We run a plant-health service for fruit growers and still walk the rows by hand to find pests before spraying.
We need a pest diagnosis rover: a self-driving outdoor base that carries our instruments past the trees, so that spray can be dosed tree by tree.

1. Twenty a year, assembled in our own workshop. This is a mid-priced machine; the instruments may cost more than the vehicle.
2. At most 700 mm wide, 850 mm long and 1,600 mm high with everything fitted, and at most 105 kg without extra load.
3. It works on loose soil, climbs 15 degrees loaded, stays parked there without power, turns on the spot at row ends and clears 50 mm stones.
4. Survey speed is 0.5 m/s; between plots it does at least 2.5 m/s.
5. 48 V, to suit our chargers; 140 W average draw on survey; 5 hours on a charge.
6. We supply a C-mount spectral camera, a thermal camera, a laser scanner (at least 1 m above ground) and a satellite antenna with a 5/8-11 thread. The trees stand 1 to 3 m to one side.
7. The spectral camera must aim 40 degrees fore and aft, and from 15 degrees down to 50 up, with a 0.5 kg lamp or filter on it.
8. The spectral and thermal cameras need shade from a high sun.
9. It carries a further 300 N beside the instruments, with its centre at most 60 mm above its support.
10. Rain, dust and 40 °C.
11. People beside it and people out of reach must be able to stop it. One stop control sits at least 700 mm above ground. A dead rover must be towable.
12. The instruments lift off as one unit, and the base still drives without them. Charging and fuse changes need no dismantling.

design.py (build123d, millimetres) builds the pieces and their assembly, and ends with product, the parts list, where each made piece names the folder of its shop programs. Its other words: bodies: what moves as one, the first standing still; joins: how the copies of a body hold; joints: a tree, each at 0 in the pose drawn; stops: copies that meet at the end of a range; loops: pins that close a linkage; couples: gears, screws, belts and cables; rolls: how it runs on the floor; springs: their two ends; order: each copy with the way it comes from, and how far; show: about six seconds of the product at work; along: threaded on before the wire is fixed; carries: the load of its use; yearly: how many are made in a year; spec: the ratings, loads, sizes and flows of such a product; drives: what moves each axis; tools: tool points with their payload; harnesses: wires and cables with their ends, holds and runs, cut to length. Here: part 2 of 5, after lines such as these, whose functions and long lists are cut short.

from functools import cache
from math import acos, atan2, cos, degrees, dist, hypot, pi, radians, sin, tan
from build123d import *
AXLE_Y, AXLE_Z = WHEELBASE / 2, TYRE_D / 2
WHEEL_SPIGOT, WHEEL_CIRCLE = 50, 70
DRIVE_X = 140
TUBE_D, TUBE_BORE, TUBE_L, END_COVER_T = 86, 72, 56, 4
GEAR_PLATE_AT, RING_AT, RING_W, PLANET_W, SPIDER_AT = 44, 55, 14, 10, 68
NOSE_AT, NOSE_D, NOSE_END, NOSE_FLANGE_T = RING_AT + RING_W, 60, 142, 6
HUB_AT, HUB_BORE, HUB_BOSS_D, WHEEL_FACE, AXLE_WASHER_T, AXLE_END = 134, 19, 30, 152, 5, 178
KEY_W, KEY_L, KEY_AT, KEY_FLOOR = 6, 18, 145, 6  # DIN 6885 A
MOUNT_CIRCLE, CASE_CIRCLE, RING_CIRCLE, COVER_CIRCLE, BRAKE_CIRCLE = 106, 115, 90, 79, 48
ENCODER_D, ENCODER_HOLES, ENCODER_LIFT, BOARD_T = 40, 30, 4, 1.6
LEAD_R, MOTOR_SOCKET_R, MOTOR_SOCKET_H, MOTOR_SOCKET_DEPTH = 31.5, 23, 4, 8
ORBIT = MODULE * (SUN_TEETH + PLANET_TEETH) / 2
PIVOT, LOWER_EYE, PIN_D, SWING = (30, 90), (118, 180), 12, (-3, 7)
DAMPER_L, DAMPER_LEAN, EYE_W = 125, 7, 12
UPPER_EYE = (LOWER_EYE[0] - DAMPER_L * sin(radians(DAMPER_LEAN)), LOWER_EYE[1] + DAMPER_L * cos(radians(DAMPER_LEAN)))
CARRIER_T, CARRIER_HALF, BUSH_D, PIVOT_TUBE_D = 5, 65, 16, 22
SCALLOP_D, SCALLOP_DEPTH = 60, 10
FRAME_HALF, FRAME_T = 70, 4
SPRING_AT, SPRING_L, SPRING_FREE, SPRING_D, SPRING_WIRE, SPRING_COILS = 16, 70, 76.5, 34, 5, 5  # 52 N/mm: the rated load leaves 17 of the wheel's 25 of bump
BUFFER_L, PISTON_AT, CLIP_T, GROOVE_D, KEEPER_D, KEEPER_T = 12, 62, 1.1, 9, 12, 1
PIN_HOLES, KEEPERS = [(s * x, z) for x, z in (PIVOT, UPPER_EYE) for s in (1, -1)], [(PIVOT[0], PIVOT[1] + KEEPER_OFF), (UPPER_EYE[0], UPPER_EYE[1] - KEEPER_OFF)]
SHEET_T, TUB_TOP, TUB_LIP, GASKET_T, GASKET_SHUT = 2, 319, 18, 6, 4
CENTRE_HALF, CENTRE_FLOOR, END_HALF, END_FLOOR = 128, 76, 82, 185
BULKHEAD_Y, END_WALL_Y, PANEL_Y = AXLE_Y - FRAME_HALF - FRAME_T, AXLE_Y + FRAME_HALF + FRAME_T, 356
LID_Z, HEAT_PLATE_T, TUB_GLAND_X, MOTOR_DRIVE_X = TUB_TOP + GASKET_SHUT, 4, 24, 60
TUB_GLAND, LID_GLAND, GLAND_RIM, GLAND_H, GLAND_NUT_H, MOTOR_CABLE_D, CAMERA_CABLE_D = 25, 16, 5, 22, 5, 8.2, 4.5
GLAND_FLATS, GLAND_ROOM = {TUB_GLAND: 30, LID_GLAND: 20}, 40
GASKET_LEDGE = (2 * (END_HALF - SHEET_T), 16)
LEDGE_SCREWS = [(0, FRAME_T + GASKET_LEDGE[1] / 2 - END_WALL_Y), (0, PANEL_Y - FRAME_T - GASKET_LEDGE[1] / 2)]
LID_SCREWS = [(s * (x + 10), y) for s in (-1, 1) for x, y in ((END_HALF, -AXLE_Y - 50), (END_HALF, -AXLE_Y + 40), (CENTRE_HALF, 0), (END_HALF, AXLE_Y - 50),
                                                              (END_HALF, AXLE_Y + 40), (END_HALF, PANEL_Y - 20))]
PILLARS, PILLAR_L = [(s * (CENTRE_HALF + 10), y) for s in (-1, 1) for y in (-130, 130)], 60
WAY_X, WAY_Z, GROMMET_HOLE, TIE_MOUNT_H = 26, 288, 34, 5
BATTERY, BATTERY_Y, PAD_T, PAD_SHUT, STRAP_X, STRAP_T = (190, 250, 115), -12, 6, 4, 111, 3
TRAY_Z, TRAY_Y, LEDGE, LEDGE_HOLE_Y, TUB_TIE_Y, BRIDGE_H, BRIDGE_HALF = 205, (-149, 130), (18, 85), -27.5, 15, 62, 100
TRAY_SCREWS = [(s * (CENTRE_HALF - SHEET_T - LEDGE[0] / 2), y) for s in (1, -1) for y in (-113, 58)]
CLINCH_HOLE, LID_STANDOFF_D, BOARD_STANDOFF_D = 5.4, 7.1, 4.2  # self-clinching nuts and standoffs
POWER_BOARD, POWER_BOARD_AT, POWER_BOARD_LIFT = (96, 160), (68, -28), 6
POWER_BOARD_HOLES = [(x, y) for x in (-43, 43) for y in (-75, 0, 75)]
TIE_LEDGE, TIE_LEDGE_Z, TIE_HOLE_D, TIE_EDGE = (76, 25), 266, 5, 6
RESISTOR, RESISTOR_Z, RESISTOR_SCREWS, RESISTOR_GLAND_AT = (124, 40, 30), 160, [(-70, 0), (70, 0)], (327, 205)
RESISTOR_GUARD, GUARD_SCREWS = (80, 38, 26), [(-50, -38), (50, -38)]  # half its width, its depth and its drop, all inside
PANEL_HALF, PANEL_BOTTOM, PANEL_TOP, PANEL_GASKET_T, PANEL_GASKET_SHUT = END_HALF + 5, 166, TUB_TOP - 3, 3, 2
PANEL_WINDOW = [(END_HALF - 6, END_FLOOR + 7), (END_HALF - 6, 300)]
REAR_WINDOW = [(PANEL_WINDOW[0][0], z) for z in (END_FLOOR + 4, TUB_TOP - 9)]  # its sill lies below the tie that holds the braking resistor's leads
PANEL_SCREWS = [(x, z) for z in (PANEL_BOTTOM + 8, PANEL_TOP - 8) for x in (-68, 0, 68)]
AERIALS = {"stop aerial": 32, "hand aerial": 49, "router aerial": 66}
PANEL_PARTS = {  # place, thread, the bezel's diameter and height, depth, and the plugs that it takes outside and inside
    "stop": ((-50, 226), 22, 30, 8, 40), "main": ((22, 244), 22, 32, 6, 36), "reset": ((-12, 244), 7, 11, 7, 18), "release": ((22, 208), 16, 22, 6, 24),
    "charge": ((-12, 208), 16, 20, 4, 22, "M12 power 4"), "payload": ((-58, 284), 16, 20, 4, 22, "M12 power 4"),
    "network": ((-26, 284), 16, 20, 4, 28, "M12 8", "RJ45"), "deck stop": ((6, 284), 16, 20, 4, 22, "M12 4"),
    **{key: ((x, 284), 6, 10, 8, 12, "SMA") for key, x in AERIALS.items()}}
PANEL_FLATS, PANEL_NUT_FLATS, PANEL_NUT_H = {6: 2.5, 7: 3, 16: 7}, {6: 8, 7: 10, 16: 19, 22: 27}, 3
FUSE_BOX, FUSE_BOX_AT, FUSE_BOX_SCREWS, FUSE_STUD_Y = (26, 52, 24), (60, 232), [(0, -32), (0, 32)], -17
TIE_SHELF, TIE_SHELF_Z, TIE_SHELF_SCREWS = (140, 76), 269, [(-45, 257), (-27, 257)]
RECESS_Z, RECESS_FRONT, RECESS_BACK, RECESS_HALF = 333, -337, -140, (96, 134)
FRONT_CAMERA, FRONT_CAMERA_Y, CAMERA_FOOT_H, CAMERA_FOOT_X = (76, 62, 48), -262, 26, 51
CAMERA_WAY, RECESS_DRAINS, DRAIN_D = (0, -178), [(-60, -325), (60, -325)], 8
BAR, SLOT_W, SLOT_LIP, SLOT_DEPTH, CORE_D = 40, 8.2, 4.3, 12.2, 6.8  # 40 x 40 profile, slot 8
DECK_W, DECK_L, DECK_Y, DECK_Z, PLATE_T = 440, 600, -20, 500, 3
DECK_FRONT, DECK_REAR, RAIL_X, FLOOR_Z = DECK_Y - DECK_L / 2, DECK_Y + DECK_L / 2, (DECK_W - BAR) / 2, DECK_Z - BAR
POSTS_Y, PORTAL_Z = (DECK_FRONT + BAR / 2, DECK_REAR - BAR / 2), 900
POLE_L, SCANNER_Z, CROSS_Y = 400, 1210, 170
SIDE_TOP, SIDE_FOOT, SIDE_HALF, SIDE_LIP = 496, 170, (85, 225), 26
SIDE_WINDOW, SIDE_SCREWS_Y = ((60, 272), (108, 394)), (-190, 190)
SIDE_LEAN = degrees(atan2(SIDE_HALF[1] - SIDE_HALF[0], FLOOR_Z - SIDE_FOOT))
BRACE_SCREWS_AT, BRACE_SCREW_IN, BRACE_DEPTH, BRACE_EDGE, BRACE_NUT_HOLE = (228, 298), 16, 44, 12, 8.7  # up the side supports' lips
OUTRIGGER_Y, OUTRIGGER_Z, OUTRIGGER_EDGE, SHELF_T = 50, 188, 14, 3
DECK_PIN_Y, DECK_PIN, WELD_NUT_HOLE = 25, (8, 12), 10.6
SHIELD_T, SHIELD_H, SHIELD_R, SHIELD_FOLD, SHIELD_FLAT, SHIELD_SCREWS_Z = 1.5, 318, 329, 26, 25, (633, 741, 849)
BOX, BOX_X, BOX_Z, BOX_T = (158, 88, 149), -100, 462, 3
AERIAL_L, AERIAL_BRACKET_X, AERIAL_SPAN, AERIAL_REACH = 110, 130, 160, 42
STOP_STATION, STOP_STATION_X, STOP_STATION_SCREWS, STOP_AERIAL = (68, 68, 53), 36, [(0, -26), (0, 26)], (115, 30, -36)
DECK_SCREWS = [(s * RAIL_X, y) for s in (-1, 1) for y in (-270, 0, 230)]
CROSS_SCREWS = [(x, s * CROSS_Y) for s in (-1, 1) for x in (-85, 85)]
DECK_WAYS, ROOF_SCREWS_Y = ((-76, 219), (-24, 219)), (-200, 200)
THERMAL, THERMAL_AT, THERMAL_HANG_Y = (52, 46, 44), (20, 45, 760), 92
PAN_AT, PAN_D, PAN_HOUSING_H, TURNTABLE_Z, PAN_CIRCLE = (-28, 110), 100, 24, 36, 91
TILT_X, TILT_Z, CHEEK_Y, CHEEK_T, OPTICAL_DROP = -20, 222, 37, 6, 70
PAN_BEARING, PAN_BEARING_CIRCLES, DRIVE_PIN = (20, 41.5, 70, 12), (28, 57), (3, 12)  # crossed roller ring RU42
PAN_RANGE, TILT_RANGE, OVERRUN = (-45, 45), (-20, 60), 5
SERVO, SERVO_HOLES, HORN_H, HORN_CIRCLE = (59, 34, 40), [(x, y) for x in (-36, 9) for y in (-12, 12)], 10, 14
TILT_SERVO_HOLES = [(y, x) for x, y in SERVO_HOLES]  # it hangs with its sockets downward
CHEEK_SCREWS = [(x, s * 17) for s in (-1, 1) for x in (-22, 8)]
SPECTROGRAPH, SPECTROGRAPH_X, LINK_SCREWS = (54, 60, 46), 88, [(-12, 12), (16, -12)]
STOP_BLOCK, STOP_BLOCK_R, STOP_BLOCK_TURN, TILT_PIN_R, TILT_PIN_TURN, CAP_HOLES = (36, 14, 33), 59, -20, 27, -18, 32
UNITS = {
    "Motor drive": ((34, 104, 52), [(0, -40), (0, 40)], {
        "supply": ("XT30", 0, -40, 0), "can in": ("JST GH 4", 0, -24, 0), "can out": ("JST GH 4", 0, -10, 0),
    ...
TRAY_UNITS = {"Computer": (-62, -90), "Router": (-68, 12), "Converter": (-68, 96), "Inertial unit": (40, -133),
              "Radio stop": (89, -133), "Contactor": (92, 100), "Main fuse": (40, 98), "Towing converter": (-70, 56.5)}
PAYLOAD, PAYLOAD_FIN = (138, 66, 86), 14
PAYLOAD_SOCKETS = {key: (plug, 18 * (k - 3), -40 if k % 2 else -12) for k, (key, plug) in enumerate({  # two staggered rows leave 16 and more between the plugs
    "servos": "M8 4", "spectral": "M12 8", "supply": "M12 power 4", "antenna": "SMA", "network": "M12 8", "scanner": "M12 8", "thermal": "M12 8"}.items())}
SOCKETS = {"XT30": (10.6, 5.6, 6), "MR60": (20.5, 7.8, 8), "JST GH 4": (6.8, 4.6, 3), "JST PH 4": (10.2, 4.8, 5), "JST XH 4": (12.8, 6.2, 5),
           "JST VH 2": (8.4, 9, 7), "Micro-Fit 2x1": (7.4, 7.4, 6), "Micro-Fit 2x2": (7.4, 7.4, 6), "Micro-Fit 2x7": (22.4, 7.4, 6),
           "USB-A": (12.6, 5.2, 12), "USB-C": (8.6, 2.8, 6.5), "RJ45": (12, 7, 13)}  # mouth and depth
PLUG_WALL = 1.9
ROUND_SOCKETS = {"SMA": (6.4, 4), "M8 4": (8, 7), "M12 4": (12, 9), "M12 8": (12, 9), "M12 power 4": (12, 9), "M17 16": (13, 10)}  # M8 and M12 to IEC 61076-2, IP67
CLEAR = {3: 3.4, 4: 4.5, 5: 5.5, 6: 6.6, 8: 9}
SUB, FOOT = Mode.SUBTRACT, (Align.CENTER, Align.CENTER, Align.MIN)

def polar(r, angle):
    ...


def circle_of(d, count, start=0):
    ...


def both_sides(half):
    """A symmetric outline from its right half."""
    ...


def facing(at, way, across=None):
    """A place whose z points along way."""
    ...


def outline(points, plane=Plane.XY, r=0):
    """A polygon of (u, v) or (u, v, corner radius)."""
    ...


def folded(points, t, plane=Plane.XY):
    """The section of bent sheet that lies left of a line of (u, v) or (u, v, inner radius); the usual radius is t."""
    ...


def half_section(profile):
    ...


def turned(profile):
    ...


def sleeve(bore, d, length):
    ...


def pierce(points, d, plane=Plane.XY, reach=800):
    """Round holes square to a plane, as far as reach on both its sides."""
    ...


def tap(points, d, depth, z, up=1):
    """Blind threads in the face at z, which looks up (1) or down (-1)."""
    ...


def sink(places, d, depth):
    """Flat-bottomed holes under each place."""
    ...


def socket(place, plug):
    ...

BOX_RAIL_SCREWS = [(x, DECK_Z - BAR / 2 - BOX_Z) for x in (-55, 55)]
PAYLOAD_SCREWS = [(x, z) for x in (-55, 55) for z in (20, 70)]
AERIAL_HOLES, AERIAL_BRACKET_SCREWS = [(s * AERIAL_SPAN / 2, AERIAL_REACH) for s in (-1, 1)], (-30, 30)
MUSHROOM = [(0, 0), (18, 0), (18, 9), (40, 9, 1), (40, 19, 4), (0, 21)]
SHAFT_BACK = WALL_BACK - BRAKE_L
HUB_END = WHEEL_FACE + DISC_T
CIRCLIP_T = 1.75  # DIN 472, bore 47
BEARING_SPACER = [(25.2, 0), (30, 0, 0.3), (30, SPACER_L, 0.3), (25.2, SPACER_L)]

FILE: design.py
def make_bearing_spacer():
    return turned(BEARING_SPACER)


HUB = [(HUB_BORE, HUB_AT, 0.5), (HUB_BOSS_D, HUB_AT, 0.6), (HUB_BOSS_D, NOSE_END + 1), (84, NOSE_END + 1, 0.5), (84, WHEEL_FACE, 0.5),
       (WHEEL_SPIGOT - 0.05, WHEEL_FACE), (WHEEL_SPIGOT - 0.05, HUB_END, 0.8), (HUB_BORE, HUB_END, 0.5)]
KEYWAY_TOP = KEY_FLOOR + KEY_W + 0.3


def make_hub():
    """Its boss is the seal's track; its flange runs 1 from the housing's nose and throws off dirt."""
    with BuildPart() as p:
        revolve(half_section(HUB), Axis.Z)
        pierce(circle_of(WHEEL_CIRCLE, 6), 6)
        Box(KEYWAY_TOP, KEY_W, 2 * AXLE_END, align=(Align.MIN, Align.CENTER, Align.CENTER), mode=SUB)
    return p.part


# ======== Suspension

PIN_HOLE = PIN_D + 0.25


def make_carrier():
    """A fork bent from plate, drawn in place on the rover's left: the web takes the drive, the pivot tube is welded through the legs."""
    top, bottom = LOWER_EYE[1] + 14, AXLE_Z - 54
    with BuildPart() as p:
        extrude(folded([(0, -CARRIER_HALF), (DRIVE_X, -CARRIER_HALF), (DRIVE_X, CARRIER_HALF), (0, CARRIER_HALF)], CARRIER_T), 250)
        extrude(outline([(-12, 75, 17), (110, bottom, 20), (150, bottom), (150, top), (110, top, 14), (95, 168, 20)], Plane.XZ), 100, both=True, mode=Mode.INTERSECT)
        extrude(outline([(56, 92), (110, 86), (110, 148)], Plane.XZ, 6), 100, both=True, mode=SUB)
        pierce([PIVOT], PIVOT_TUBE_D + 0.2, Plane.XZ)
        pierce([LOWER_EYE], PIN_HOLE, Plane.XZ)
        pierce([(0, AXLE_Z)], TUBE_D + 0.4, Plane.YZ)
        pierce([(0, top + SCALLOP_D / 2 - SCALLOP_DEPTH)], SCALLOP_D, Plane.YZ)  # room for the spring's seat when the buffer is squeezed
        pierce([(y, AXLE_Z + z) for y, z in circle_of(MOUNT_CIRCLE, 4, 45)], CLEAR[6], Plane.YZ)
    return p.part


def make_pivot_tube():
    """Closes the fork to a frame: both legs share the wheel's thrust, and the drive's peak of 340 N gives 45 MPa."""
    return sleeve(BUSH_D, PIVOT_TUBE_D, 2 * CARRIER_HALF)


def grooved_end(at, width):
    return [(PIN_D, at), (GROOVE_D, at), (GROOVE_D, at + width), (PIN_D, at + width), (PIN_D, at + 4, 0.6), (0, at + 4)]


CLIP_END = grooved_end(CARRIER_HALF + 0.3, CLIP_T + 0.05)  # DIN 6799
CARRIER_PIN = [(p[0], -p[1], *p[2:]) for p in CLIP_END[::-1]] + CLIP_END
WALL_FACE = FRAME_HALF + FRAME_T
FRAME_PIN = [(0, -WALL_FACE - 2.3), (PIN_D, -WALL_FACE - 2.3, 1), *grooved_end(WALL_FACE - 0.1, KEEPER_T + 0.2)]  # a screwed washer in the groove keeps it, so it draws from outside
PIN_CAP = [(13, 0), (18, 0), (18, 4.8, 0.5), (0, 4.8), (0, 3.3), (13, 3.3)]
UPPER_SPACER_L, LOWER_SPACER_L = FRAME_HALF - EYE_W / 2 - 0.5, CARRIER_HALF - CARRIER_T - EYE_W / 2 - 0.5


def make_frame_pin():
    return turned(FRAME_PIN)


def make_carrier_pin():
    return turned(CARRIER_PIN)


def make_pin_cap():
    """Welded over a pin's hole, it keeps the battery's room shut."""
    return turned(PIN_CAP)


def make_upper_spacer():
    return sleeve(13, 16, UPPER_SPACER_L)


def make_lower_spacer():
    return sleeve(13, 16, LOWER_SPACER_L)


BUSH_FLANGE_T = FRAME_HALF - CARRIER_HALF - 0.5
PIVOT_BUSH = [(PIN_D + 0.15, -CARRIER_T - 3), (BUSH_D + 0.08, -CARRIER_T - 3, 0.6), (BUSH_D + 0.08, 0), (22, 0), (22, BUSH_FLANGE_T, 0.5), (PIN_D + 0.15, BUSH_FLANGE_T)]


def make_pivot_bush():
    return turned(PIVOT_BUSH)


def stroke(angle):
    """How much shorter the damper gets when the carrier swings up by this angle."""
    eye = Vector(PIVOT) + (Vector(LOWER_EYE) - Vector(PIVOT)).rotate(Axis.Z, angle)
    return DAMPER_L - dist((eye.X, eye.Y), UPPER_EYE)


DROOP, BUMP = -stroke(SWING[0]), stroke(SWING[1])


def damper_half(profile, eye_z):
    with BuildPart() as p:
        revolve(half_section(profile), Axis.Z)
        with Locations((0, 0, eye_z)):
            Cylinder(9, EYE_W, rotation=(90, 0, 0))
        pierce([(0, eye_z)], PIN_D + 0.06, Plane.XZ)
    return p.part


def make_damper_rod():
    return damper_half([(0, 6.5), (10, 6.5), (10, SPRING_AT - 4), (34, SPRING_AT - 4, 1), (34, SPRING_AT), (8, SPRING_AT), (8, PISTON_AT), (16, PISTON_AT),
                        (16, PISTON_AT + 8), (0, PISTON_AT + 8)], 0)


def make_damper_body():
    foot = SPRING_AT + BUFFER_L + BUMP
    return damper_half([(8.06, foot), (22, foot, 1), (22, DAMPER_L - 12, 1), (10, DAMPER_L - 12), (10, DAMPER_L - 6.5), (0, DAMPER_L - 6.5), (0, 105), (16.06, 105),
                        (16.06, PISTON_AT - DROOP), (8.06, PISTON_AT - DROOP)], DAMPER_L)


def make_spring():
    return sleeve(SPRING_D - 2 * SPRING_WIRE, SPRING_D, SPRING_L)


# ======== Chassis

def tub_section(half, floor):
    return folded(both_sides([(-half - TUB_LIP, TUB_TOP - SHEET_T), (-half, TUB_TOP - SHEET_T), (-half, floor)]), SHEET_T, Plane.XZ)


def make_centre_tub():
    """One half; two are butt-welded along the floor, as the whole is too deep for the press brake."""
    with BuildPart() as p:
        extrude(tub_section(CENTRE_HALF, CENTRE_FLOOR), BULKHEAD_Y, both=True)
        split(bisect_by=Plane.YZ)
        pierce([at for at in LID_SCREWS if at[1] == 0] + PILLARS, LID_STANDOFF_D)
    return p.part


END_LID_SCREWS = [(x, y - AXLE_Y) for x, y in LID_SCREWS if 0 < y < END_WALL_Y]
TUB_GLANDS = [(-s * TUB_GLAND_X, s * MOTOR_SOCKET_R) for s in (1, -1)]  # each beyond the middle, so that its motor's cable bends gently
MOTOR_DRIVE_SCREWS = [(s * MOTOR_DRIVE_X, y) for s in (1, -1) for _, y in UNITS["Motor drive"][1]]


def make_end_tub():
    with BuildPart() as p:
        extrude(tub_section(END_HALF, END_FLOOR), FRAME_HALF, both=True)
        pierce(END_LID_SCREWS, LID_STANDOFF_D)
        pierce(TUB_GLANDS, TUB_GLAND + 0.4)
        pierce(MOTOR_DRIVE_SCREWS, CLEAR[4])
    return p.part


def make_tail_tub():
    with BuildPart() as p:
        extrude(tub_section(END_HALF, END_FLOOR), PANEL_Y - FRAME_T - END_WALL_Y)
        pierce([(x, y - PANEL_Y + FRAME_T) for x, y in LID_SCREWS if y > END_WALL_Y], LID_STANDOFF_D)
        pierce([RESISTOR_GLAND_AT], LID_GLAND + 0.4, Plane.YZ.shift_origin((0, FRAME_T - PANEL_Y, 0)).offset(-END_HALF), 5)
    return p.part


def make_gasket_ledge():
    """Carries the lid's gasket across an end of the chassis; its welds are dressed flush with the tub's lips."""
    with BuildPart() as p:
        Box(*GASKET_LEDGE, SHEET_T, align=FOOT)
        pierce([(0, 0)], LID_STANDOFF_D)
    return p.part


def tub_end(half, floor):
    return outline(both_sides([(half + 5, floor - 5, 8), (half + 5, TUB_TOP - 20, 5), (half + TUB_LIP, TUB_TOP - 7, 2), (half + TUB_LIP, TUB_TOP, 1)]))


def make_bulkhead():
    with BuildPart() as p:
        extrude(tub_end(CENTRE_HALF, CENTRE_FLOOR), FRAME_T / 2, both=True)
        pierce(PIN_HOLES, PIN_HOLE)
        pierce(both_sides([(WAY_X, WAY_Z)]), GROMMET_HOLE)
        extrude(outline(both_sides([(END_HALF - 16, END_FLOOR + 13), (END_HALF - 16, WAY_Z - 32)]), r=12), FRAME_T, both=True, mode=SUB)  # lightening window
    return p.part


def make_tie_ledge():
    """Welded behind the rear bulkhead under its grommets; every bundle to the tail is tied on it."""
    w, d = TIE_LEDGE
    with BuildPart() as p:
        extrude(outline(both_sides([(w / 2, 0), (w / 2, d, 3)])), SHEET_T)
        pierce([(x, d - TIE_EDGE) for x in range(-30, 31, 10)], TIE_HOLE_D)
    return p.part


def make_front_wall():
    with BuildPart() as p:
        extrude(outline(both_sides([(44, CENTRE_FLOOR - 5, 16), (88, END_FLOOR - 8, 20), (119, TUB_TOP - 35, 20), (119, TUB_TOP, 8)])), FRAME_T / 2, both=True)
        pierce(both_sides(KEEPERS), 4)
        pierce([(0, AXLE_Z)], 26)  # towing eye
        pierce(PIN_HOLES, PIN_HOLE)
    return p.part


def make_rear_wall():
    wall = make_front_wall()
    with BuildPart() as p:
        add(wall)
        extrude(outline(both_sides(REAR_WINDOW), r=8), FRAME_T, both=True, mode=SUB)
        pierce([(x, RESISTOR_Z + z) for x, z in RESISTOR_SCREWS + GUARD_SCREWS], 4)
    return p.part


def make_braking_resistor():
    """A ribbed aluminium case with a lug at each end."""
    w, h, d = RESISTOR
    with BuildPart() as p:
        Box(w, h, d, align=FOOT)
        Box(2 * RESISTOR_SCREWS[1][0] + 12, h / 2, SHEET_T, align=FOOT)
        with Locations((0, 0, d)), GridLocations(0, 7, 1, 5):
            Box(w, 4, 5, mode=SUB)
        pierce(RESISTOR_SCREWS, 5)
    return p.part


def make_resistor_guard():
    """Keeps hands at the towing eye off the hot case; the tub's floor covers it above. The lead leaves through a notch in one end"""
    half, out, drop = RESISTOR_GUARD
    with BuildPart() as p:
        extrude(folded(both_sides([(-half, 3), (-half, out)]), SHEET_T, Plane.XZ), 22, both=True)
        extrude(folded([(-drop, 7), (-drop, out), (6 - drop, out)], SHEET_T, Plane.YZ), half - 8, both=True)
        for x, y in GUARD_SCREWS:
            extrude(folded([(y - 8, 0), (-drop, 0), (-drop, 12)], SHEET_T, Plane.YZ.offset(x - 10)), 20)
        pierce([(x, y) for x in range(-66, 67, 12) for y in (-12, 0, 12)], 8)
        pierce([(x, z) for x in range(-66, 67, 12) for z in (18, 29)], 8, Plane.XZ)
        pierce(GUARD_SCREWS, CLEAR[4])
        with Locations((half, -13, 0)):
            Box(12, 20, 40, mode=SUB)
    return p.part


def make_keel():
    """Ties the foot of an end wall to the bulkhead."""
    with BuildPart() as p:
        Box(24, 2 * FRAME_HALF, FRAME_T)
    return p.part


def make_tray_ledge():
    with BuildPart() as p:
        Box(*LEDGE, FRAME_T, align=FOOT)
        pierce([(0, LEDGE_HOLE_Y)], 4)
    return p.part


def lid_outline(inset=0, end_inset=0):
    wide, narrow, step = CENTRE_HALF + TUB_LIP - inset, END_HALF + TUB_LIP - inset, BULKHEAD_Y + (FRAME_T + TUB_LIP) / 2 - inset
    return outline(both_sides([(narrow, end_inset - END_WALL_Y), (narrow, -step), (wide, -step), (wide, step), (narrow, step), (narrow, PANEL_Y - end_inset)]), r=3)


def make_service_lid():
    with BuildPart() as p:
        extrude(lid_outline(), SHEET_T)
        pierce(LID_SCREWS + LEDGE_SCREWS, 5)
        pierce(PILLARS, 6)
        pierce([CAMERA_WAY], LID_GLAND + 0.4)
    return p.part


def make_lid_gasket():
    """Stuck to the lid and drawn free; the lid squeezes it by a third, down to the standoffs."""
    with BuildPart() as p:
        extrude(lid_outline(), GASKET_T)
        extrude(lid_outline(TUB_LIP, FRAME_T + GASKET_LEDGE[1]), GASKET_T, mode=SUB)
        pierce(LID_SCREWS + LEDGE_SCREWS + PILLARS, LID_STANDOFF_D + 0.4)
    return p.part


def make_heat_plate():
    with BuildPart() as p:
        with BuildSketch():
            RectangleRounded(2 * END_HALF - 10, 2 * (FRAME_HALF - GASKET_LEDGE[1] - 1), 4)
        extrude(amount=HEAT_PLATE_T)
        pierce(TUB_GLANDS, GLAND_ROOM)  # it drops over the closed glands, clear of their corners
        pierce(MOTOR_DRIVE_SCREWS, CLEAR[4])
    return p.part


BATTERY_Z = CENTRE_FLOOR + SHEET_T + PAD_SHUT
BATTERY_LEAD_X, BATTERY_LEAD_Z, STRAP_STUDS = 62, 60, [(STRAP_X, 0), (-STRAP_X, 0)]


def make_battery():
    with BuildPart() as p:
        Box(*BATTERY, align=FOOT)
        fillet(p.edges().filter_by(Axis.Y), 5)
        with BuildSketch(Plane.YZ):  # two sunk handles
            with Locations((-78, BATTERY[2]), (78, BATTERY[2])):
                RectangleRounded(80, 72, 12)
                with Locations((0, -5.5)):
                    RectangleRounded(20, 10, 4, mode=SUB)
        extrude(amount=55, both=True, mode=SUB)
    return p.part


def make_battery_pad():
    with BuildPart() as p:
        with BuildSketch():
            RectangleRounded(*BATTERY[:2], 8)
        extrude(amount=PAD_T)
    return p.part


def strap_blank():
    half = BATTERY[0] / 2 + 0.3
    with BuildPart() as p:
        extrude(folded(both_sides([(-STRAP_X - 9, 0), (-half, 0), (-half, PAD_SHUT + BATTERY[2])]), STRAP_T, Plane.XZ), 30, both=True)
    return p.part


def make_battery_strap():
    blank = strap_blank()
    with BuildPart() as p:
        add(blank)
        with Locations([facing((x, y, 0), (0, 0, -1)) for x, y in STRAP_STUDS]):
            CounterSinkHole(3, 4.5, STRAP_T, 90)  # clears the stud's weld collar
    return p.part


def make_battery_stop():
    with BuildPart() as p:
        extrude(folded([(0, 25), (0, 0), (11, 0)], SHEET_T, Plane.YZ), 60, both=True)
    return p.part


UNIT_SCREWS = [(x + u, y + v) for name, (x, y) in TRAY_UNITS.items() for u, v in UNITS[name][1]]
BOARD_SCREWS = [(POWER_BOARD_AT[0] + x, POWER_BOARD_AT[1] + y) for x, y in POWER_BOARD_HOLES]
BRIDGE_SCREWS = [(0, s * (BRIDGE_HALF + 13)) for s in (-1, 1)]


def make_tray():
    half = CENTRE_HALF - SHEET_T - 2
    with BuildPart() as p:
        extrude(outline(both_sides([(half, y) for y in TRAY_Y]), r=4), SHEET_T)
        pierce(both_sides([(half + 12, TUB_TIE_Y)]), 38)
        pierce(UNIT_SCREWS, CLEAR[4])
        pierce(TRAY_SCREWS, 5)
        pierce(BOARD_SCREWS, BOARD_STANDOFF_D)
        pierce(BRIDGE_SCREWS, CLINCH_HOLE)
    return p.part


def make_cable_bridge():
    with BuildPart() as p:
        extrude(folded(both_sides([(-BRIDGE_HALF - 20, 0), (-BRIDGE_HALF, 0), (-BRIDGE_HALF, BRIDGE_H - SHEET_T)]), SHEET_T, Plane.YZ), 7, both=True)
        pierce(BRIDGE_SCREWS, CLEAR[4])
    return p.part


def make_power_board():
    with BuildPart() as p:
        Box(*POWER_BOARD, BOARD_T, align=FOOT)
        pierce(POWER_BOARD_HOLES, 3.2)
    return p.part


def make_unit(name):
    """The case of a bought electronic unit, with its sockets or studs."""
    size, holes, sockets = UNITS[name]
    with BuildPart() as p:
        Box(*size, align=FOOT)
        fillet(p.edges().filter_by(Axis.Z), 3)
        sink([facing((x, y, 0), (0, 0, -1)) for x, y in holes], 4, 9)
        for plug, x, y, turn in sockets.values():
            if plug in SOCKETS | ROUND_SOCKETS:
                socket(Pos(x, y, size[2]) * Rot(0, 0, turn), plug)
            else:
                with Locations((x, y, size[2])):
                    Cylinder(2.5, 9, align=FOOT)
    return p.part


# ======== Rear panel: built and wired on the bench, then screwed to its frame

PANEL_PLAY = 0.15


def keyed(d, play=0):
    """A threaded neck that can't turn, or its hole: at 22 with the lug of IEC 60947-5-1, else with a flat."""
    with BuildSketch() as s:
        Circle(d / 2 + play)
        if d in PANEL_FLATS:
            split(bisect_by=Plane.ZX.offset(PANEL_FLATS[d] + play), keep=Keep.BOTTOM)
        else:
            Rectangle(2.9 + 2 * play, 12.8 + play, align=(Align.CENTER, Align.MIN))
    return s.sketch


def panel_outline():
    return outline(both_sides([(PANEL_HALF, PANEL_BOTTOM), (PANEL_HALF, PANEL_TOP)]), r=8)


def make_panel_frame():
    with BuildPart() as p:
        extrude(tub_end(END_HALF, PANEL_BOTTOM + 5), FRAME_T)
        extrude(outline(both_sides(PANEL_WINDOW), r=5), FRAME_T, mode=SUB)
        pierce(PANEL_SCREWS, LID_STANDOFF_D)
    return p.part


def make_panel_gasket():
    """Stuck to the panel and drawn free; it is squeezed by a third, down to the standoffs."""
    with BuildPart() as p:
        extrude(panel_outline(), -PANEL_GASKET_T)
        extrude(outline(both_sides(PANEL_WINDOW), r=5), -PANEL_GASKET_T, mode=SUB)
        pierce(PANEL_SCREWS, LID_STANDOFF_D + 0.4)
    return p.part


def make_rear_panel():
    with BuildPart() as p:
        extrude(panel_outline(), PLATE_T)
        for at, d, *_ in PANEL_PARTS.values():
            extrude(Pos(at) * keyed(d, PANEL_PLAY), PLATE_T, mode=SUB)
        with BuildSketch():
            with Locations(FUSE_BOX_AT):
                RectangleRounded(FUSE_BOX[0] + 0.6, FUSE_BOX[1] + 0.6, 3)
        extrude(amount=PLATE_T, mode=SUB)
        pierce(FUSE_BOX_SCREWS, CLEAR[4], Plane(origin=FUSE_BOX_AT))
        pierce(TIE_SHELF_SCREWS, CLEAR[4])
        pierce(PANEL_SCREWS, 5)
    return p.part


def make_tie_shelf():
    """Stands out from the panel's back at y = 0; each bundle is tied at its edge, just ahead of its terminals."""
    w, d = TIE_SHELF
    (left, z), (right, _) = TIE_SHELF_SCREWS
    with BuildPart() as p:
        extrude(folded([(0, z - 7), (0, TIE_SHELF_Z), (-10, TIE_SHELF_Z)], SHEET_T, Plane.YZ.offset(left - 8)), right - left + 16)
        extrude(outline([(left - 8, -10), (-w / 2, 16 - d, 4), (-w / 2, -d, 4), (w / 2, -d, 4), (w / 2, 16 - d, 4), (right + 8, -10)], Plane.XY.offset(TIE_SHELF_Z)), -SHEET_T)
        pierce([(x, TIE_EDGE - d) for x in range(-60, 61, 10)], TIE_HOLE_D)
        pierce(TIE_SHELF_SCREWS, CLINCH_HOLE, Plane.XZ)
    return p.part


def make_fuse_box():
    """Its flange seals on the panel's face, z = 0. The cover comes off by two latches; behind are the stud of its bus and the terminals."""
    w, h, depth = FUSE_BOX
    with BuildPart() as p:
        for size, high in (((w, h), -depth), ((w + 10, h + 24), 10), ((w + 5, h + 6), 28)):
            with BuildSketch():
                RectangleRounded(*size, 3)
            extrude(amount=high)
        chamfer(p.edges().group_by(Axis.Z)[-1], 1.5)
        Box(10, h + 14, 24, align=FOOT)
        with Locations((0, FUSE_STUD_Y, -depth - 9)):
            Cylinder(2.5, 9, align=FOOT)
        sink([facing((x, y, 0), (0, 0, -1)) for x, y in FUSE_BOX_SCREWS], 4, 7)
    return p.part


def make_panel_part(key):
    """A round switch or socket that goes through the rear panel from outside; its own nut draws it onto the seal under its bezel."""
    _, d, bezel_d, bezel_h, depth, *plugs = PANEL_PARTS[key]
    with BuildPart() as p:
        revolve(half_section([(0, 0), (bezel_d, 0), (bezel_d, bezel_h, 0.8), (0, bezel_h)]), Axis.Z)
        extrude(keyed(d), -depth if d in PANEL_FLATS else 0.5 - PLATE_T)
        if d not in PANEL_FLATS:
            Cylinder(d / 2, depth, align=(Align.CENTER, Align.CENTER, Align.MAX))
        for mouth, plug in zip((Pos(0, 0, bezel_h), facing((0, 0, -depth), (0, 0, -1), (1, 0, 0))), plugs):
            socket(mouth, plug)
        if key == "stop":
            revolve(Pos(0, 0, bezel_h) * half_section(MUSHROOM), Axis.Z)
        if key in ("main", "release"):
            with Locations((0, 0, bezel_h)):
                Box(6, bezel_d - 6, 13, align=FOOT)
    return p.part


def make_screw_plug(thread_d, d, length):
    """Shuts a round socket that has no cable in it."""
    bore = thread_d - 2 * PLUG_WALL + 0.2
    return turned([(0, 0), (bore, 0), (bore, -6), (thread_d, -6, 0.5), (thread_d, 0), (d, 0), (d, length, 1), (0, length)])


def make_panel_nut(d):
    return make_hex_nut(d, PANEL_NUT_FLATS[d], PANEL_NUT_H)


# ======== Camera mount and instruments

PAN_BEARING_Z, PAN_SEAT, PAN_SPINDLE, PAN_BEARING_SINK = PAN_HOUSING_H - PAN_BEARING[3], PAN_BEARING[2] + 0.02, PAN_BEARING[0] - 0.02, 3.3
PAN_HOUSING = [(82.5, 0), (PAN_D, 0, 0.5), (PAN_D, PAN_HOUSING_H, 1), (PAN_SEAT, PAN_HOUSING_H, 0.5), (PAN_SEAT, PAN_BEARING_Z), (47, PAN_BEARING_Z), (47, 5), (82.5, 5)]
INNER_RING_SCREWS, OUTER_RING_SCREWS = (circle_of(d, 6, 30) for d in PAN_BEARING_CIRCLES)


def make_pan_housing():
    with BuildPart() as p:
        revolve(half_section(PAN_HOUSING), Axis.Z)
        tap(circle_of(PAN_CIRCLE, 4, 45), 4, 9, 0, -1)
        pierce(OUTER_RING_SCREWS, 3)
    return p.part


def make_pan_bearing_inner():
    ring = make_inner_ring(PAN_BEARING)
    with BuildPart() as p:
        add(ring)
        pierce(INNER_RING_SCREWS, 3)
    return p.part


def make_pan_bearing_outer():
    _, inner, d, w = PAN_BEARING
    ring = sleeve(inner + 0.06, d, w)
    with BuildPart() as p:
        add(ring)
        pierce(OUTER_RING_SCREWS, CLEAR[3])
        sink([Pos(x, y, w) for x, y in OUTER_RING_SCREWS], 6.5, PAN_BEARING_SINK)
    return p.part


SPINDLE_Z, PAN_PIN_Z, TURNTABLE_SINK, DRIVE_PIN_SEAT = HORN_H - PLATE_T + 1, TURNTABLE_Z - 5.5, 4, (DRIVE_PIN[0] - 0.02, DRIVE_PIN[1] / 2)
TURNTABLE = [(0, SPINDLE_Z), (PAN_SPINDLE, SPINDLE_Z, 0.5), (PAN_SPINDLE, PAN_HOUSING_H), (36, PAN_HOUSING_H), (36, PAN_HOUSING_H + 1), (PAN_D, PAN_HOUSING_H + 1, 0.5),
             (PAN_D, TURNTABLE_Z, 1), (0, TURNTABLE_Z)]
STOP_CORNER = Vector(STOP_BLOCK[0] / 2, STOP_BLOCK_R - STOP_BLOCK[1] / 2)
STOP_SPAN = PAN_RANGE[1] + OVERRUN + degrees(atan2(STOP_CORNER.X, STOP_CORNER.Y) + 2 / STOP_CORNER.length)
PAN_PINS = [STOP_BLOCK_TURN - 90 + s * STOP_SPAN for s in (-1, 1)]


def make_turntable():
    """The roller ring alone carries it. Its spindle ends 1 above the servo's horn, and two pins that slide in the horn pass the torque."""
    d, depth = DRIVE_PIN_SEAT
    reamed = turned([(0, 0), (d, 0), (d, depth), (2.8, depth), (2.8, depth + 1.1), (0, depth + 1.6)])
    seat = turned([(0, 1), (4, 1), (4, -9), (0, -10.2)])
    with BuildPart() as p:
        revolve(half_section(TURNTABLE), Axis.Z)
        pierce(INNER_RING_SCREWS, CLEAR[3])
        sink([Pos(x, y, TURNTABLE_Z) for x, y in INNER_RING_SCREWS], 6.5, TURNTABLE_SINK)
        pierce(CHEEK_SCREWS, 4)
        with Locations([(x, y, SPINDLE_Z) for x, y in circle_of(HORN_CIRCLE, 2)]):
            add(reamed, mode=SUB)
        with Locations([facing((*polar(PAN_D / 2, a), PAN_PIN_Z), (*polar(1, a), 0)) for a in PAN_PINS]):
            add(seat, mode=SUB)
    return p.part


def make_stop_block():
    with BuildPart() as p:
        with BuildSketch():
            RectangleRounded(*STOP_BLOCK[:2], 1)
        extrude(amount=STOP_BLOCK[2])
        tap([(-10, 0), (10, 0)], 4, 9, 0, -1)
    return p.part


SERVO_SOCKETS = [facing((16 - SERVO[0], y, -28), (-1, 0, 0), (0, 1, 0)) for y in (-8, 8)]


def make_servo():
    """The output face is z = 0, the output on the z axis."""
    length, w, h = SERVO
    with BuildPart() as p:
        with Locations((16 - length / 2, 0, -h)):
            Box(length, w, h, align=FOOT)
        chamfer(p.edges().filter_by(Axis.Z), 2)
        revolve(half_section([(0, -10.1), (14.1, -10.1), (14.1, -6.9), (10.05, -6.9), (10.05, 0), (0, 0)]), Axis.Z, mode=SUB)
        sink([Pos(x, y, 0) for x, y in SERVO_HOLES], 3, 8)
        for place in SERVO_SOCKETS:
            socket(place, "M8 4")
    return p.part

def make_servo_horn():
    with BuildPart() as p:
        revolve(half_section([(0, -10), (14, -10), (14, -7), (10, -7), (10, 0.2), (20, 0.2), (20, HORN_H), (0, HORN_H)]), Axis.Z)
        sink([Pos(x, y, HORN_H) for x, y in circle_of(HORN_CIRCLE, 4, 45)], 3, 6.2)
        sink([Pos(x, y, HORN_H) for x, y in circle_of(HORN_CIRCLE, 2)], DRIVE_PIN[0] + 0.05, 6.2)
    return p.part


CHEEK_H = TILT_Z - TURNTABLE_Z


def cheek(side, shape):
    """An upright with its foot folded in; the origin is on the tilt axis."""
    path = [(side * (CHEEK_Y + CHEEK_T), 40), (side * (CHEEK_Y + CHEEK_T), -CHEEK_H, 1.5 * CHEEK_T), (side * 3, -CHEEK_H)]
    with BuildPart() as p:
        extrude(folded(path[::-side], CHEEK_T, Plane.YZ), 80, both=True)
        extrude(outline([(-13, -CHEEK_H - 1), (37, -CHEEK_H - 1), (37, 50 - CHEEK_H, 4), (shape[0][0], 56 - CHEEK_H, 6), *shape], Plane.XZ), 60, both=True, mode=Mode.INTERSECT)
        pierce([(x - TILT_X, y) for x, y in CHEEK_SCREWS], CLEAR[4])
        pierce([(0, 0)], 22, Plane.XZ)
    return p.part


def make_front_cheek():
    blank = cheek(-1, [(9, -66, 6), (48, -72, 5), (48, 2, 8), (14, 24, 8), (-17, 24, 8), (-17, -22, 6), (-13, -30, 6)])
    with BuildPart() as p:
        add(blank)
        pierce(circle_of(CAP_HOLES, 2, 90), 3, Plane.XZ)
    return p.part


def make_rear_cheek():
    blank = cheek(1, [(21, -48, 6), (48, -50, 8), (48, 19, 8), (-19, 19, 4), (-19, -46, 4), (-13, -56, 10)])
    with BuildPart() as p:
        add(blank)
        pierce(TILT_SERVO_HOLES, CLEAR[3], Plane.XZ)
        with BuildSketch(Plane.XZ):  # the tilt stop screw runs here
            with BuildLine(mode=Mode.PRIVATE):
                track = CenterArc((0, 0), TILT_PIN_R, TILT_PIN_TURN - TILT_RANGE[1] - OVERRUN + 1, TILT_RANGE[1] - TILT_RANGE[0] + 2 * OVERRUN - 2)
            SlotArc(track, 5)
        extrude(amount=60, both=True, mode=SUB)
    return p.part


LINK_HOLES = [(SPECTROGRAPH_X + x, z - OPTICAL_DROP) for x, z in LINK_SCREWS]


def make_cradle_link():
    with BuildPart() as p:
        extrude(outline([(-14, 14, 12), (-14, -14, 12), (36, -26, 20), (80, -92, 8), (114, -92, 6), (114, -62, 12), (56, 4, 20)]), PLATE_T / 2, both=True)
        pierce(circle_of(HORN_CIRCLE, 4, 45), CLEAR[3])
        pierce(LINK_HOLES, CLEAR[4])
        pierce([polar(TILT_PIN_R, TILT_PIN_TURN)], CLEAR[4])
        with BuildSketch():
            with Locations((63, -32)):
                SlotOverall(28, 13, rotation=-52)
        extrude(amount=PLATE_T, both=True, mode=SUB)
    return p.part


STUB_D, CAP_T, CAP_SIZE = 8, 9, (42, 26)
TILT_STUB = [(0, 0), (20, 0, 0.3), (20, HORN_H - 1, 0.3), (STUB_D - 0.08, HORN_H - 1), (STUB_D - 0.08, HORN_H + CAP_T - 1, 0.5), (0, HORN_H + CAP_T - 1)]


def make_tilt_stub():
    with BuildPart() as p:
        revolve(half_section(TILT_STUB), Axis.Z)
        pierce(circle_of(HORN_CIRCLE, 4, 45), 3)
    return p.part


def make_bearing_cap():
    with BuildPart() as p:
        with BuildSketch():
            SlotOverall(*CAP_SIZE)
        extrude(amount=CAP_T)
        pierce([(0, 0)], STUB_D)
        pierce(circle_of(CAP_HOLES, 2), CLEAR[3])
    return p.part


C_MOUNT, LENS_L, DETECTOR_L = 25.4, 46, 32  # C-mount, 1 inch x 32: lens and spectrograph's exit male, its entrance and the camera female
DETECTOR_SOCKET = facing((0, 25, 18), (0, 1, 0), (0, 0, 1))


def make_spectrograph():
    length, w, _ = SPECTROGRAPH
    with BuildPart() as p:
        Box(*SPECTROGRAPH)
        chamfer(p.edges().filter_by(Axis.X), 3)
        sink([facing((-length / 2, 0, 0), (-1, 0, 0))], C_MOUNT, 6)
        with Locations(facing((length / 2, 0, 0), (1, 0, 0))):
            Cylinder(C_MOUNT / 2, 4, align=FOOT)
        sink([facing((x, s * w / 2, z), (0, s, 0)) for s in (-1, 1) for x, z in LINK_SCREWS], 4, 9)
    return p.part


def make_lens():
    return turned([(0, -4), (C_MOUNT, -4), (C_MOUNT, 0), (34, 0), (34, 12), (38, 12, 0.5), (38, 24, 0.5), (36, 24), (36, 30), (42, 33), (42, LENS_L, 0.5),
                   (38, LENS_L), (32, LENS_L - 6), (0, LENS_L - 4)])


def make_detector():
    with BuildPart() as p:
        revolve(half_section([(0, 6), (C_MOUNT, 6), (C_MOUNT, 0), (50, 0, 1), (50, DETECTOR_L, 5), (0, DETECTOR_L)]), Axis.Z)
        socket(DETECTOR_SOCKET, "M12 8")
    return p.part


THERMAL_SCREWS = [(-14, 0), (14, 0)]
THERMAL_SOCKET = facing((0, THERMAL[1] / 2, 19), (0, 1, 0), (1, 0, 0))
THERMAL_DROP = PORTAL_Z - BAR - THERMAL_AT[2] - THERMAL[2]


def make_thermal_camera():
    length, w, h = THERMAL
    with BuildPart() as p:
        Box(length, w, h, align=FOOT)
        fillet(p.edges().filter_by(Axis.Z), 18)
        with Locations(facing((0, 0, 19), (-1, 0, 0))):
            Cylinder(13.5, length / 2 + 14, align=FOOT)
        sink([facing((-length / 2 - 14, 0, 19), (-1, 0, 0))], 21, 3)
        sink([Pos(x, y, h) for x, y in THERMAL_SCREWS], 4, 8)
        socket(THERMAL_SOCKET, "M12 8")
    return p.part


def make_thermal_hanger():
    reach = THERMAL_HANG_Y - THERMAL_AT[1]
    with BuildPart() as p:
        extrude(folded([(-12, 0), (reach - 20, 0), (reach - 20, THERMAL_DROP - PLATE_T), (reach + 40, THERMAL_DROP - PLATE_T)], PLATE_T, Plane.YZ), 22, both=True)
        extrude(outline([(-THERMAL_AT[0] - 16, reach - 10), (0, reach - 10), (0, reach + 40), (-THERMAL_AT[0] - 16, reach + 40)], Plane.XY.offset(THERMAL_DROP)), -PLATE_T)
        pierce(THERMAL_SCREWS, CLEAR[4])
        pierce([(-THERMAL_AT[0], reach + y) for y in (0, 28)], CLEAR[6])
    return p.part


SCANNER, SCANNER_SCREWS, SCANNER_PLATE_HOLES = (62, 62, 48), [(-26, 0), (26, 0)], [(0, -42), (0, 42)]


def make_pole_plate():
    with BuildPart() as p:
        with BuildSketch():
            RectangleRounded(66, 106, 8)
        extrude(amount=PLATE_T)
        pierce(SCANNER_SCREWS, CLEAR[4])
        pierce(SCANNER_PLATE_HOLES, CLEAR[6])
    return p.part


def make_scanner():
    """Its fan stands across the row, so that driving sweeps the trees."""
    w, _, h = SCANNER
    with BuildPart() as p:
        Box(*SCANNER, align=FOOT)
        fillet(p.edges().filter_by(Axis.Z), 5)
        revolve(half_section([(0, h), (56, h), (56, h + 6), (50, h + 6), (44, h + 34), (48, h + 34), (48, h + 40, 2), (0, h + 40)]), Axis.Z)
        sink([facing((x, y, 0), (0, 0, -1)) for x, y in SCANNER_SCREWS], 4, 9)
    return p.part


SURVEY_THREAD = 15.875  # 5/8-11 UNC for survey antennas
ANTENNA_STUD = [(0, -16), (8, -16, 0.9), (8, 0), (38, 0, 0.5), (38, 8, 0.5), (SURVEY_THREAD, 8), (SURVEY_THREAD, 26, 1.5), (0, 26)]


def make_antenna_stud():
    return turned(ANTENNA_STUD)


def make_antenna():
    return turned([(0, 22), (SURVEY_THREAD, 22), (SURVEY_THREAD, 4), (17, 4), (17, 0), (36, 0), (40, 20), (120, 26), (120, 34, 2), (100, 46), (60, 55), (0, 58)])


def make_payload_computer():
    """Fanless; y = 0 is its back, the sockets look down. With the box's back it has 0.1 m2, and runs 28 K over the air at its full 25 W."""
    w, d, h = PAYLOAD
    with BuildPart() as p:
        Box(w, d, h, align=(Align.CENTER, Align.MAX, Align.MIN))
        with Locations((0, -d, 0)), GridLocations(10, 0, 13, 1):
            Box(7, 2 * PAYLOAD_FIN, h, align=FOOT, mode=SUB)
        sink([facing((x, 0, z), (0, 1, 0)) for x, z in PAYLOAD_SCREWS], 4, 9)
        for plug, x, y in PAYLOAD_SOCKETS.values():
            socket(facing((x, y, 0), (0, 0, -1), (1, 0, 0)), plug)
    return p.part


# ======== Standard parts

@cache
def make_screw(standard, d, length):
    """ISO4762 cap screw or ISO7380 button head."""
    cap = {3: (5.5, 2.5), 4: (7, 3), 5: (8.5, 4), 6: (10, 5), 8: (13, 6)}
    button = {3: (5.7, 2), 4: (7.6, 2.5), 5: (9.5, 3), 6: (10.5, 4), 8: (14, 5)}
    head_d, key = (cap if standard == "ISO4762" else button)[d]
    high = d if standard == "ISO4762" else 0.55 * d
    head = [(head_d, high, 0.08 * d)] if standard == "ISO4762" else [(head_d, 0.15 * high), (0.82 * head_d, 0.66 * high), (0.52 * head_d, high)]
    with BuildPart() as p:
        revolve(half_section([(0, -length), (d, -length, 0.1 * d), (d, 0), (head_d, 0), *head, (0, high)]), Axis.Z)
        with BuildSketch(Plane.XY.offset(high)):
            RegularPolygon(key / 2, 6, major_radius=False)
        extrude(amount=-0.55 * high, mode=SUB)
    return p.part


def make_hex_nut(d, across, high):
    with BuildPart() as p:
        with BuildSketch():
            RegularPolygon(across / 2, 6, major_radius=False)
            Circle(d / 2, mode=SUB)
        extrude(amount=high)
    return p.part


def make_clinch_nut(d=4):
    hole, body, high = {4: (CLINCH_HOLE, 7.9, 2), 6: (BRACE_NUT_HOLE, 11, 4)}[d]
    return turned([(d, -0.9), (hole, -0.9), (hole, 0), (body, 0), (body, high), (d, high)])


def make_weld_stud():
    return turned([(0, 0), (6.5, 0), (6.5, 0.8), (5, 0.8), (5, 12, 0.5), (0, 12)])


def make_weld_nut():
    nut = make_hex_nut(8, 14, 6.5)
    with BuildPart() as p:
        add(nut)
        revolve(half_section([(8, -0.9), (WELD_NUT_HOLE - 0.1, -0.9), (WELD_NUT_HOLE - 0.1, 0), (8, 0)]), Axis.Z)
    return p.part


def make_dowel(d, length):
    return turned([(0, 0), (d, 0, d / 10), (d, length, d / 10), (0, length)])


def make_set_screw(d, length):
    with BuildPart() as p:
        revolve(half_section([(0, -length), (d, -length, d / 10), (d, 0), (0, 0)]), Axis.Z)
        with BuildSketch():
            RegularPolygon(d / 4, 6, major_radius=False)
        extrude(amount=-d / 2, mode=SUB)
    return p.part


def make_pillar():
    with BuildPart() as p:
        with BuildSketch():
            RegularPolygon(5, 6, major_radius=False)
        extrude(amount=PILLAR_L)
        with Locations((0, 0, -8)):
            Cylinder(2.5, 8, align=FOOT)
        sink([Pos(0, 0, PILLAR_L)], 5, 12)
    return p.part


def make_inner_ring(bearing):
    return sleeve(bearing[0], bearing[1], bearing[3])


def make_outer_ring(bearing):
    _, inner, d, w = bearing
    land = d - (d - inner) / 3
    return turned([(inner + 0.06, 0.3), (land, 0.3), (land, 0), (d, 0), (d, w), (land, w), (land, w - 0.3), (inner + 0.06, w - 0.3)])


def make_o_ring(bore):
    with BuildPart() as p:
        Torus(bore / 2 + 1, 1)
    return p.part


def make_lip_seal():
    return turned([(42, 0), (42, 7), (31, 7), (HUB_BOSS_D - 0.4, 3), (32, 1), (33, 5.5), (39.5, 5.5), (39.5, 0)])


def make_circlip():
    with BuildPart() as p:
        with BuildSketch():
            Circle(49.5 / 2)
            Circle(41.5 / 2, mode=SUB)
            with Locations((22, 0)):
                Rectangle(10, 9, mode=SUB)
        extrude(amount=CIRCLIP_T)
    return p.part


def make_e_clip():
    with BuildPart() as p:
        with BuildSketch():
            Circle(18.5 / 2)
            Circle(4.5, mode=SUB)
            with Locations((6, 0)):
                Rectangle(12, 7.6, mode=SUB)
        extrude(amount=CLIP_T)
    return p.part


def make_motor_socket():
    with BuildPart() as p:
        with BuildSketch():
            RegularPolygon(9.5, 6, major_radius=False)
        extrude(amount=MOTOR_SOCKET_H)
        with Locations((0, 0, -MOTOR_SOCKET_DEPTH)):
            Cylinder(8, MOTOR_SOCKET_DEPTH, align=FOOT)
        socket(Pos(0, 0, MOTOR_SOCKET_H), "M17 16")
    return p.part


def make_gland(d, cable_d):
    """Its halves and its slit seal close round a cable that has its plugs on; drawn as one"""
    bore, flats = d - GLAND_RIM, GLAND_FLATS[d]
    with BuildPart() as p:
        revolve(half_section([(bore, -10), (d, -10, 0.8), (d, 0), (flats - 1, 0), (flats - 1, GLAND_H, 3), (cable_d, GLAND_H), (cable_d, 12), (bore, 8)]), Axis.Z)
        with BuildSketch(Plane.XY, Plane.XY.offset(11)):  # the hexagons of body and cap
            RegularPolygon(flats / 2, 6, major_radius=False, rotation=30)
            Circle(d / 2, mode=SUB)
        extrude(amount=6)
    return p.part


def make_gland_nut(d):
    return make_hex_nut(d, GLAND_FLATS[d], GLAND_NUT_H)


def make_tie_mount():
    with BuildPart() as p:
        Box(19, 19, 1.5, align=FOOT)
        Box(10, 10, TIE_MOUNT_H, align=FOOT)
        with Locations((0, 0, 1.5)):
            Box(10, 5, 2, align=FOOT, mode=SUB)
    return p.part


def make_grommet(t):
    d, bore = GROMMET_HOLE, GROMMET_HOLE - 5
    return turned([(bore, -2, 1), (d + 4, -2, 1), (d + 4, 0), (d, 0), (d, t), (d + 4, t), (d + 4, t + 2, 1), (bore, t + 2, 1)])


# ======== Places

UP, DOWN, AFT, FORE, LEFT, RIGHT = (0, 0, 1), (0, 0, -1), (0, 1, 0), (0, -1, 0), (1, 0, 0), (-1, 0, 0)
SIDES = (-1, 1)
CORNERS = {"front left": (1, -AXLE_Y), "front right": (-1, -AXLE_Y), "rear left": (1, AXLE_Y), "rear right": (-1, AXLE_Y)}
CORNER = [facing((0, y, 0), UP, (s, 0, 0)) for s, y in CORNERS.values()]
DRIVE = [c * facing((DRIVE_X, 0, AXLE_Z), LEFT, AFT) for c in CORNER]
DAMPER = [c * Pos(LOWER_EYE[0], 0, LOWER_EYE[1]) * Rot(0, -DAMPER_LEAN, 0) for c in CORNER]
PLANETS = [d * Rot(0, 0, 120 * k) * Pos(ORBIT, 0, SPIDER_AT) for d in DRIVE for k in range(3)]
TRAY_TOP, HEAT_PLATE_Z = TRAY_Z + SHEET_T, END_FLOOR + SHEET_T
UNIT = {name: Pos(x, y, TRAY_TOP) for name, (x, y) in TRAY_UNITS.items()}
MOTOR_DRIVE = [Pos(s * MOTOR_DRIVE_X, y, HEAT_PLATE_Z + HEAT_PLATE_T) * Rot(0, 0, 180 * (y < 0)) for s, y in CORNERS.values()]
PANEL_BACK, PANEL_FACE = PANEL_Y + PANEL_GASKET_SHUT, PANEL_Y + PANEL_GASKET_SHUT + PLATE_T
PANEL_FRAME, REAR_PANEL = (facing((0, y, 0), FORE, LEFT) for y in (PANEL_Y, PANEL_FACE))
PANEL = {key: facing((x, PANEL_FACE, z), AFT, RIGHT) for key, ((x, z), *_) in PANEL_PARTS.items()}
FUSES = facing((FUSE_BOX_AT[0], PANEL_FACE, FUSE_BOX_AT[1]), AFT, RIGHT)
RESISTOR_AT, RESISTOR_GLAND = facing((0, END_WALL_Y, RESISTOR_Z), AFT, RIGHT), facing((-END_HALF, *RESISTOR_GLAND_AT), RIGHT, UP)
BRACES = [Rot(0, 0, turn) * Pos(0, SIDE_HALF[0] - 6, SIDE_FOOT) * Rot(90 - SIDE_LEAN, 0, 0) for turn in (180, 0)]
AERIAL_BRACKET, STOP_PLATE = Pos(AERIAL_BRACKET_X, DECK_REAR, DECK_Z), Pos(0, DECK_REAR + SHIELD_T, sum(SHIELD_SCREWS_Z[1:]) / 2)
AERIAL = dict(zip(AERIALS, [STOP_PLATE * Pos(STOP_AERIAL), *[AERIAL_BRACKET * Pos(at) for at in AERIAL_HOLES]]))
DECK_STOP = STOP_PLATE * facing((STOP_STATION_X, SHEET_T, 0), AFT, RIGHT)
PANEL_NUTS = {d: [PANEL[key] * Pos(0, 0, -PLATE_T - PANEL_NUT_H) for key, part in PANEL_PARTS.items() if part[1] == d] for d in PANEL_NUT_FLATS}
AERIAL_NUTS = [place * Pos(0, 0, -t - PANEL_NUT_H) for place, t in zip(AERIAL.values(), (SHEET_T, PLATE_T, PLATE_T))]
PAN = Pos(*PAN_AT, FLOOR_Z)
TILT = PAN * Pos(TILT_X, 0, TILT_Z)
OPTICS = TILT * Pos(SPECTROGRAPH_X, 0, -OPTICAL_DROP)
SERVOS = [PAN * Pos(0, 0, -PLATE_T), TILT * facing((0, CHEEK_Y + CHEEK_T, 0), FORE, UP)]
DETECTOR = OPTICS * facing((SPECTROGRAPH[0] / 2, 0, 0), LEFT, AFT)
TILT_STOP = TILT * Rot(0, -TILT_PIN_TURN, 0) * facing((TILT_PIN_R, SPECTROGRAPH[1] / 2, 0), AFT)
REAR_BOX = Pos(BOX_X, DECK_REAR, BOX_Z)
SCANNER_AT = facing((0, DECK_Y - BAR / 2, SCANNER_Z), FORE, LEFT)
CAMERA_FOOT = Pos(0, FRONT_CAMERA_Y, RECESS_Z + SHEET_T)
RAIL_Z, TOP_RAIL_Z, END_COVER_AT, ENCODER_AT = DECK_Z - BAR / 2, PORTAL_Z - BAR / 2, -TUBE_L - END_COVER_T, SHAFT_BACK - ENCODER_LIFT
GUSSETS = [*[facing((s * (RAIL_X - BAR / 2), y - e * BAR / 2, RAIL_Z), (0, -e, 0), (-s, 0, 0)) for y, e in zip(POSTS_Y, SIDES) for s in SIDES],
           *[facing((s * BAR / 2, y, DECK_Z), UP, (s, 0, 0)) for y in POSTS_Y for s in SIDES],
           *[facing((0, DECK_Y + s * BAR / 2, PORTAL_Z), UP, (0, s, 0)) for s in SIDES]]
GUSSET_LEGS = [g * leg for g in GUSSETS for leg in (Pos(0, 0, 0), facing((0, 0, 0), LEFT, UP))]
SHIELD_SLOTS = [facing((0, DECK_Y + s * DECK_L / 2, z), (0, s, 0), UP) for s in SIDES for z in SHIELD_SCREWS_Z]
SHIELD_WASHERS = [slot * Pos(0, 0, SHIELD_T + SHEET_T * (k > 3)) for k, slot in enumerate(SHIELD_SLOTS)]  # the last two lie on the stop plate
SHEET_SLOTS = {  # the sheet's thickness, and where its M6 screws meet a slot
    "deck": (PLATE_T, [facing((x, y, FLOOR_Z), DOWN, AFT) for x, y in DECK_SCREWS]),
    "cross": (PLATE_T, [facing((x, y, FLOOR_Z - PLATE_T), UP, LEFT) for x, y in CROSS_SCREWS]),
    "side": (PLATE_T, [facing((s * DECK_W / 2, y, RAIL_Z), (s, 0, 0), AFT) for s in SIDES for y in SIDE_SCREWS_Y]),
    "box": (BOX_T, [REAR_BOX * facing((x, 0, z), AFT, LEFT) for x, z in BOX_RAIL_SCREWS]),
    "roof": (SHEET_T, [facing((BAR / 2, DECK_Y + y, TOP_RAIL_Z), LEFT, AFT) for y in ROOF_SCREWS_Y]),
    "hanger": (PLATE_T, [facing((0, THERMAL_HANG_Y + y, PORTAL_Z - BAR), DOWN, AFT) for y in (0, 28)]),
    "scanner": (PLATE_T, [SCANNER_AT * facing((x, y, 0), UP, AFT) for x, y in SCANNER_PLATE_HOLES]),
    "aerials": (PLATE_T, [AERIAL_BRACKET * facing((x, 0, -BAR / 2), AFT, LEFT) for x in AERIAL_BRACKET_SCREWS]),
}
TIE_MOUNTS = {  # what each sticks on, and where; the cable runs along its y
    "tub": ("Centre tub-1", facing((CENTRE_HALF - SHEET_T, TUB_TIE_Y, 246), RIGHT, UP)),
    "rail": ("Short rail-2", facing((DECK_WAYS[0][0], DECK_REAR - BAR, RAIL_Z + 7), FORE, LEFT)),
    "post foot": ("Post-2", facing((0, DECK_REAR - BAR, 560), FORE, LEFT)),
    "post": ("Post-2", facing((0, DECK_REAR - BAR, 690), FORE, LEFT)),
    "servo": ("Servo-2", SERVOS[1] * facing((0, SERVO[1] / 2, -20), AFT, UP)),
    "battery lead": ("Bulkhead-2", facing((108, BULKHEAD_Y, 232), FORE, LEFT)),
    "charge lead": ("Bulkhead-2", facing((-108, BULKHEAD_Y, 232), FORE, LEFT)),
    "tail": ("Tail tub-1", facing((0, END_WALL_Y + 14, END_FLOOR + SHEET_T), UP, LEFT)),
    "under rail": ("Top rail-1", facing((0, 165, PORTAL_Z - BAR), DOWN, LEFT)),
    "scanner lead": ("Top rail-1", facing((-BAR / 2, 25, TOP_RAIL_Z), RIGHT, (0, 1, 0.6))),
    "antenna lead": ("Top rail-1", facing((-BAR / 2, 85, TOP_RAIL_Z), RIGHT, (0, 1, 1.2))),
    "rear rail": ("Short rail-2", facing((8, DECK_REAR, RAIL_Z), AFT, LEFT)),
    "shield": ("Shield-1", facing((8, DECK_REAR + SHIELD_T, 598), AFT, LEFT)),
    "payload feed": ("Bulkhead-2", facing((76, BULKHEAD_Y, 296), FORE, UP)),
}


def heads(frames, points, z, way=UP):
    """The same pattern of places in each of several frames."""
    return [f * facing((x, y, z), way) for f in frames for x, y in points]


def astride(point, half):
    """At each corner, the two places on a suspension pin that lie half from its middle, looking outward."""
    return [c * facing((point[0], s * half, point[1]), (0, s, 0), RIGHT) for c in CORNER for s in SIDES]


def endwise(points, out):
    """For each point, its place at the four corners, so far from the axle toward the nearer end, and looking that way."""
    return [facing((s * x, y + out * y / AXLE_Y, z), (0, y, 0)) for x, z in points for s, y in CORNERS.values()]


def on_outriggers(y, out):
    """The four places inside the outriggers' webs that lie y from the middle, looking out (1) or in (-1)."""
    return [facing((s * (DECK_W / 2 - SHEET_T), e * y, OUTRIGGER_Z), (s * out, 0, 0), AFT) for s in (1, -1) for e in SIDES]
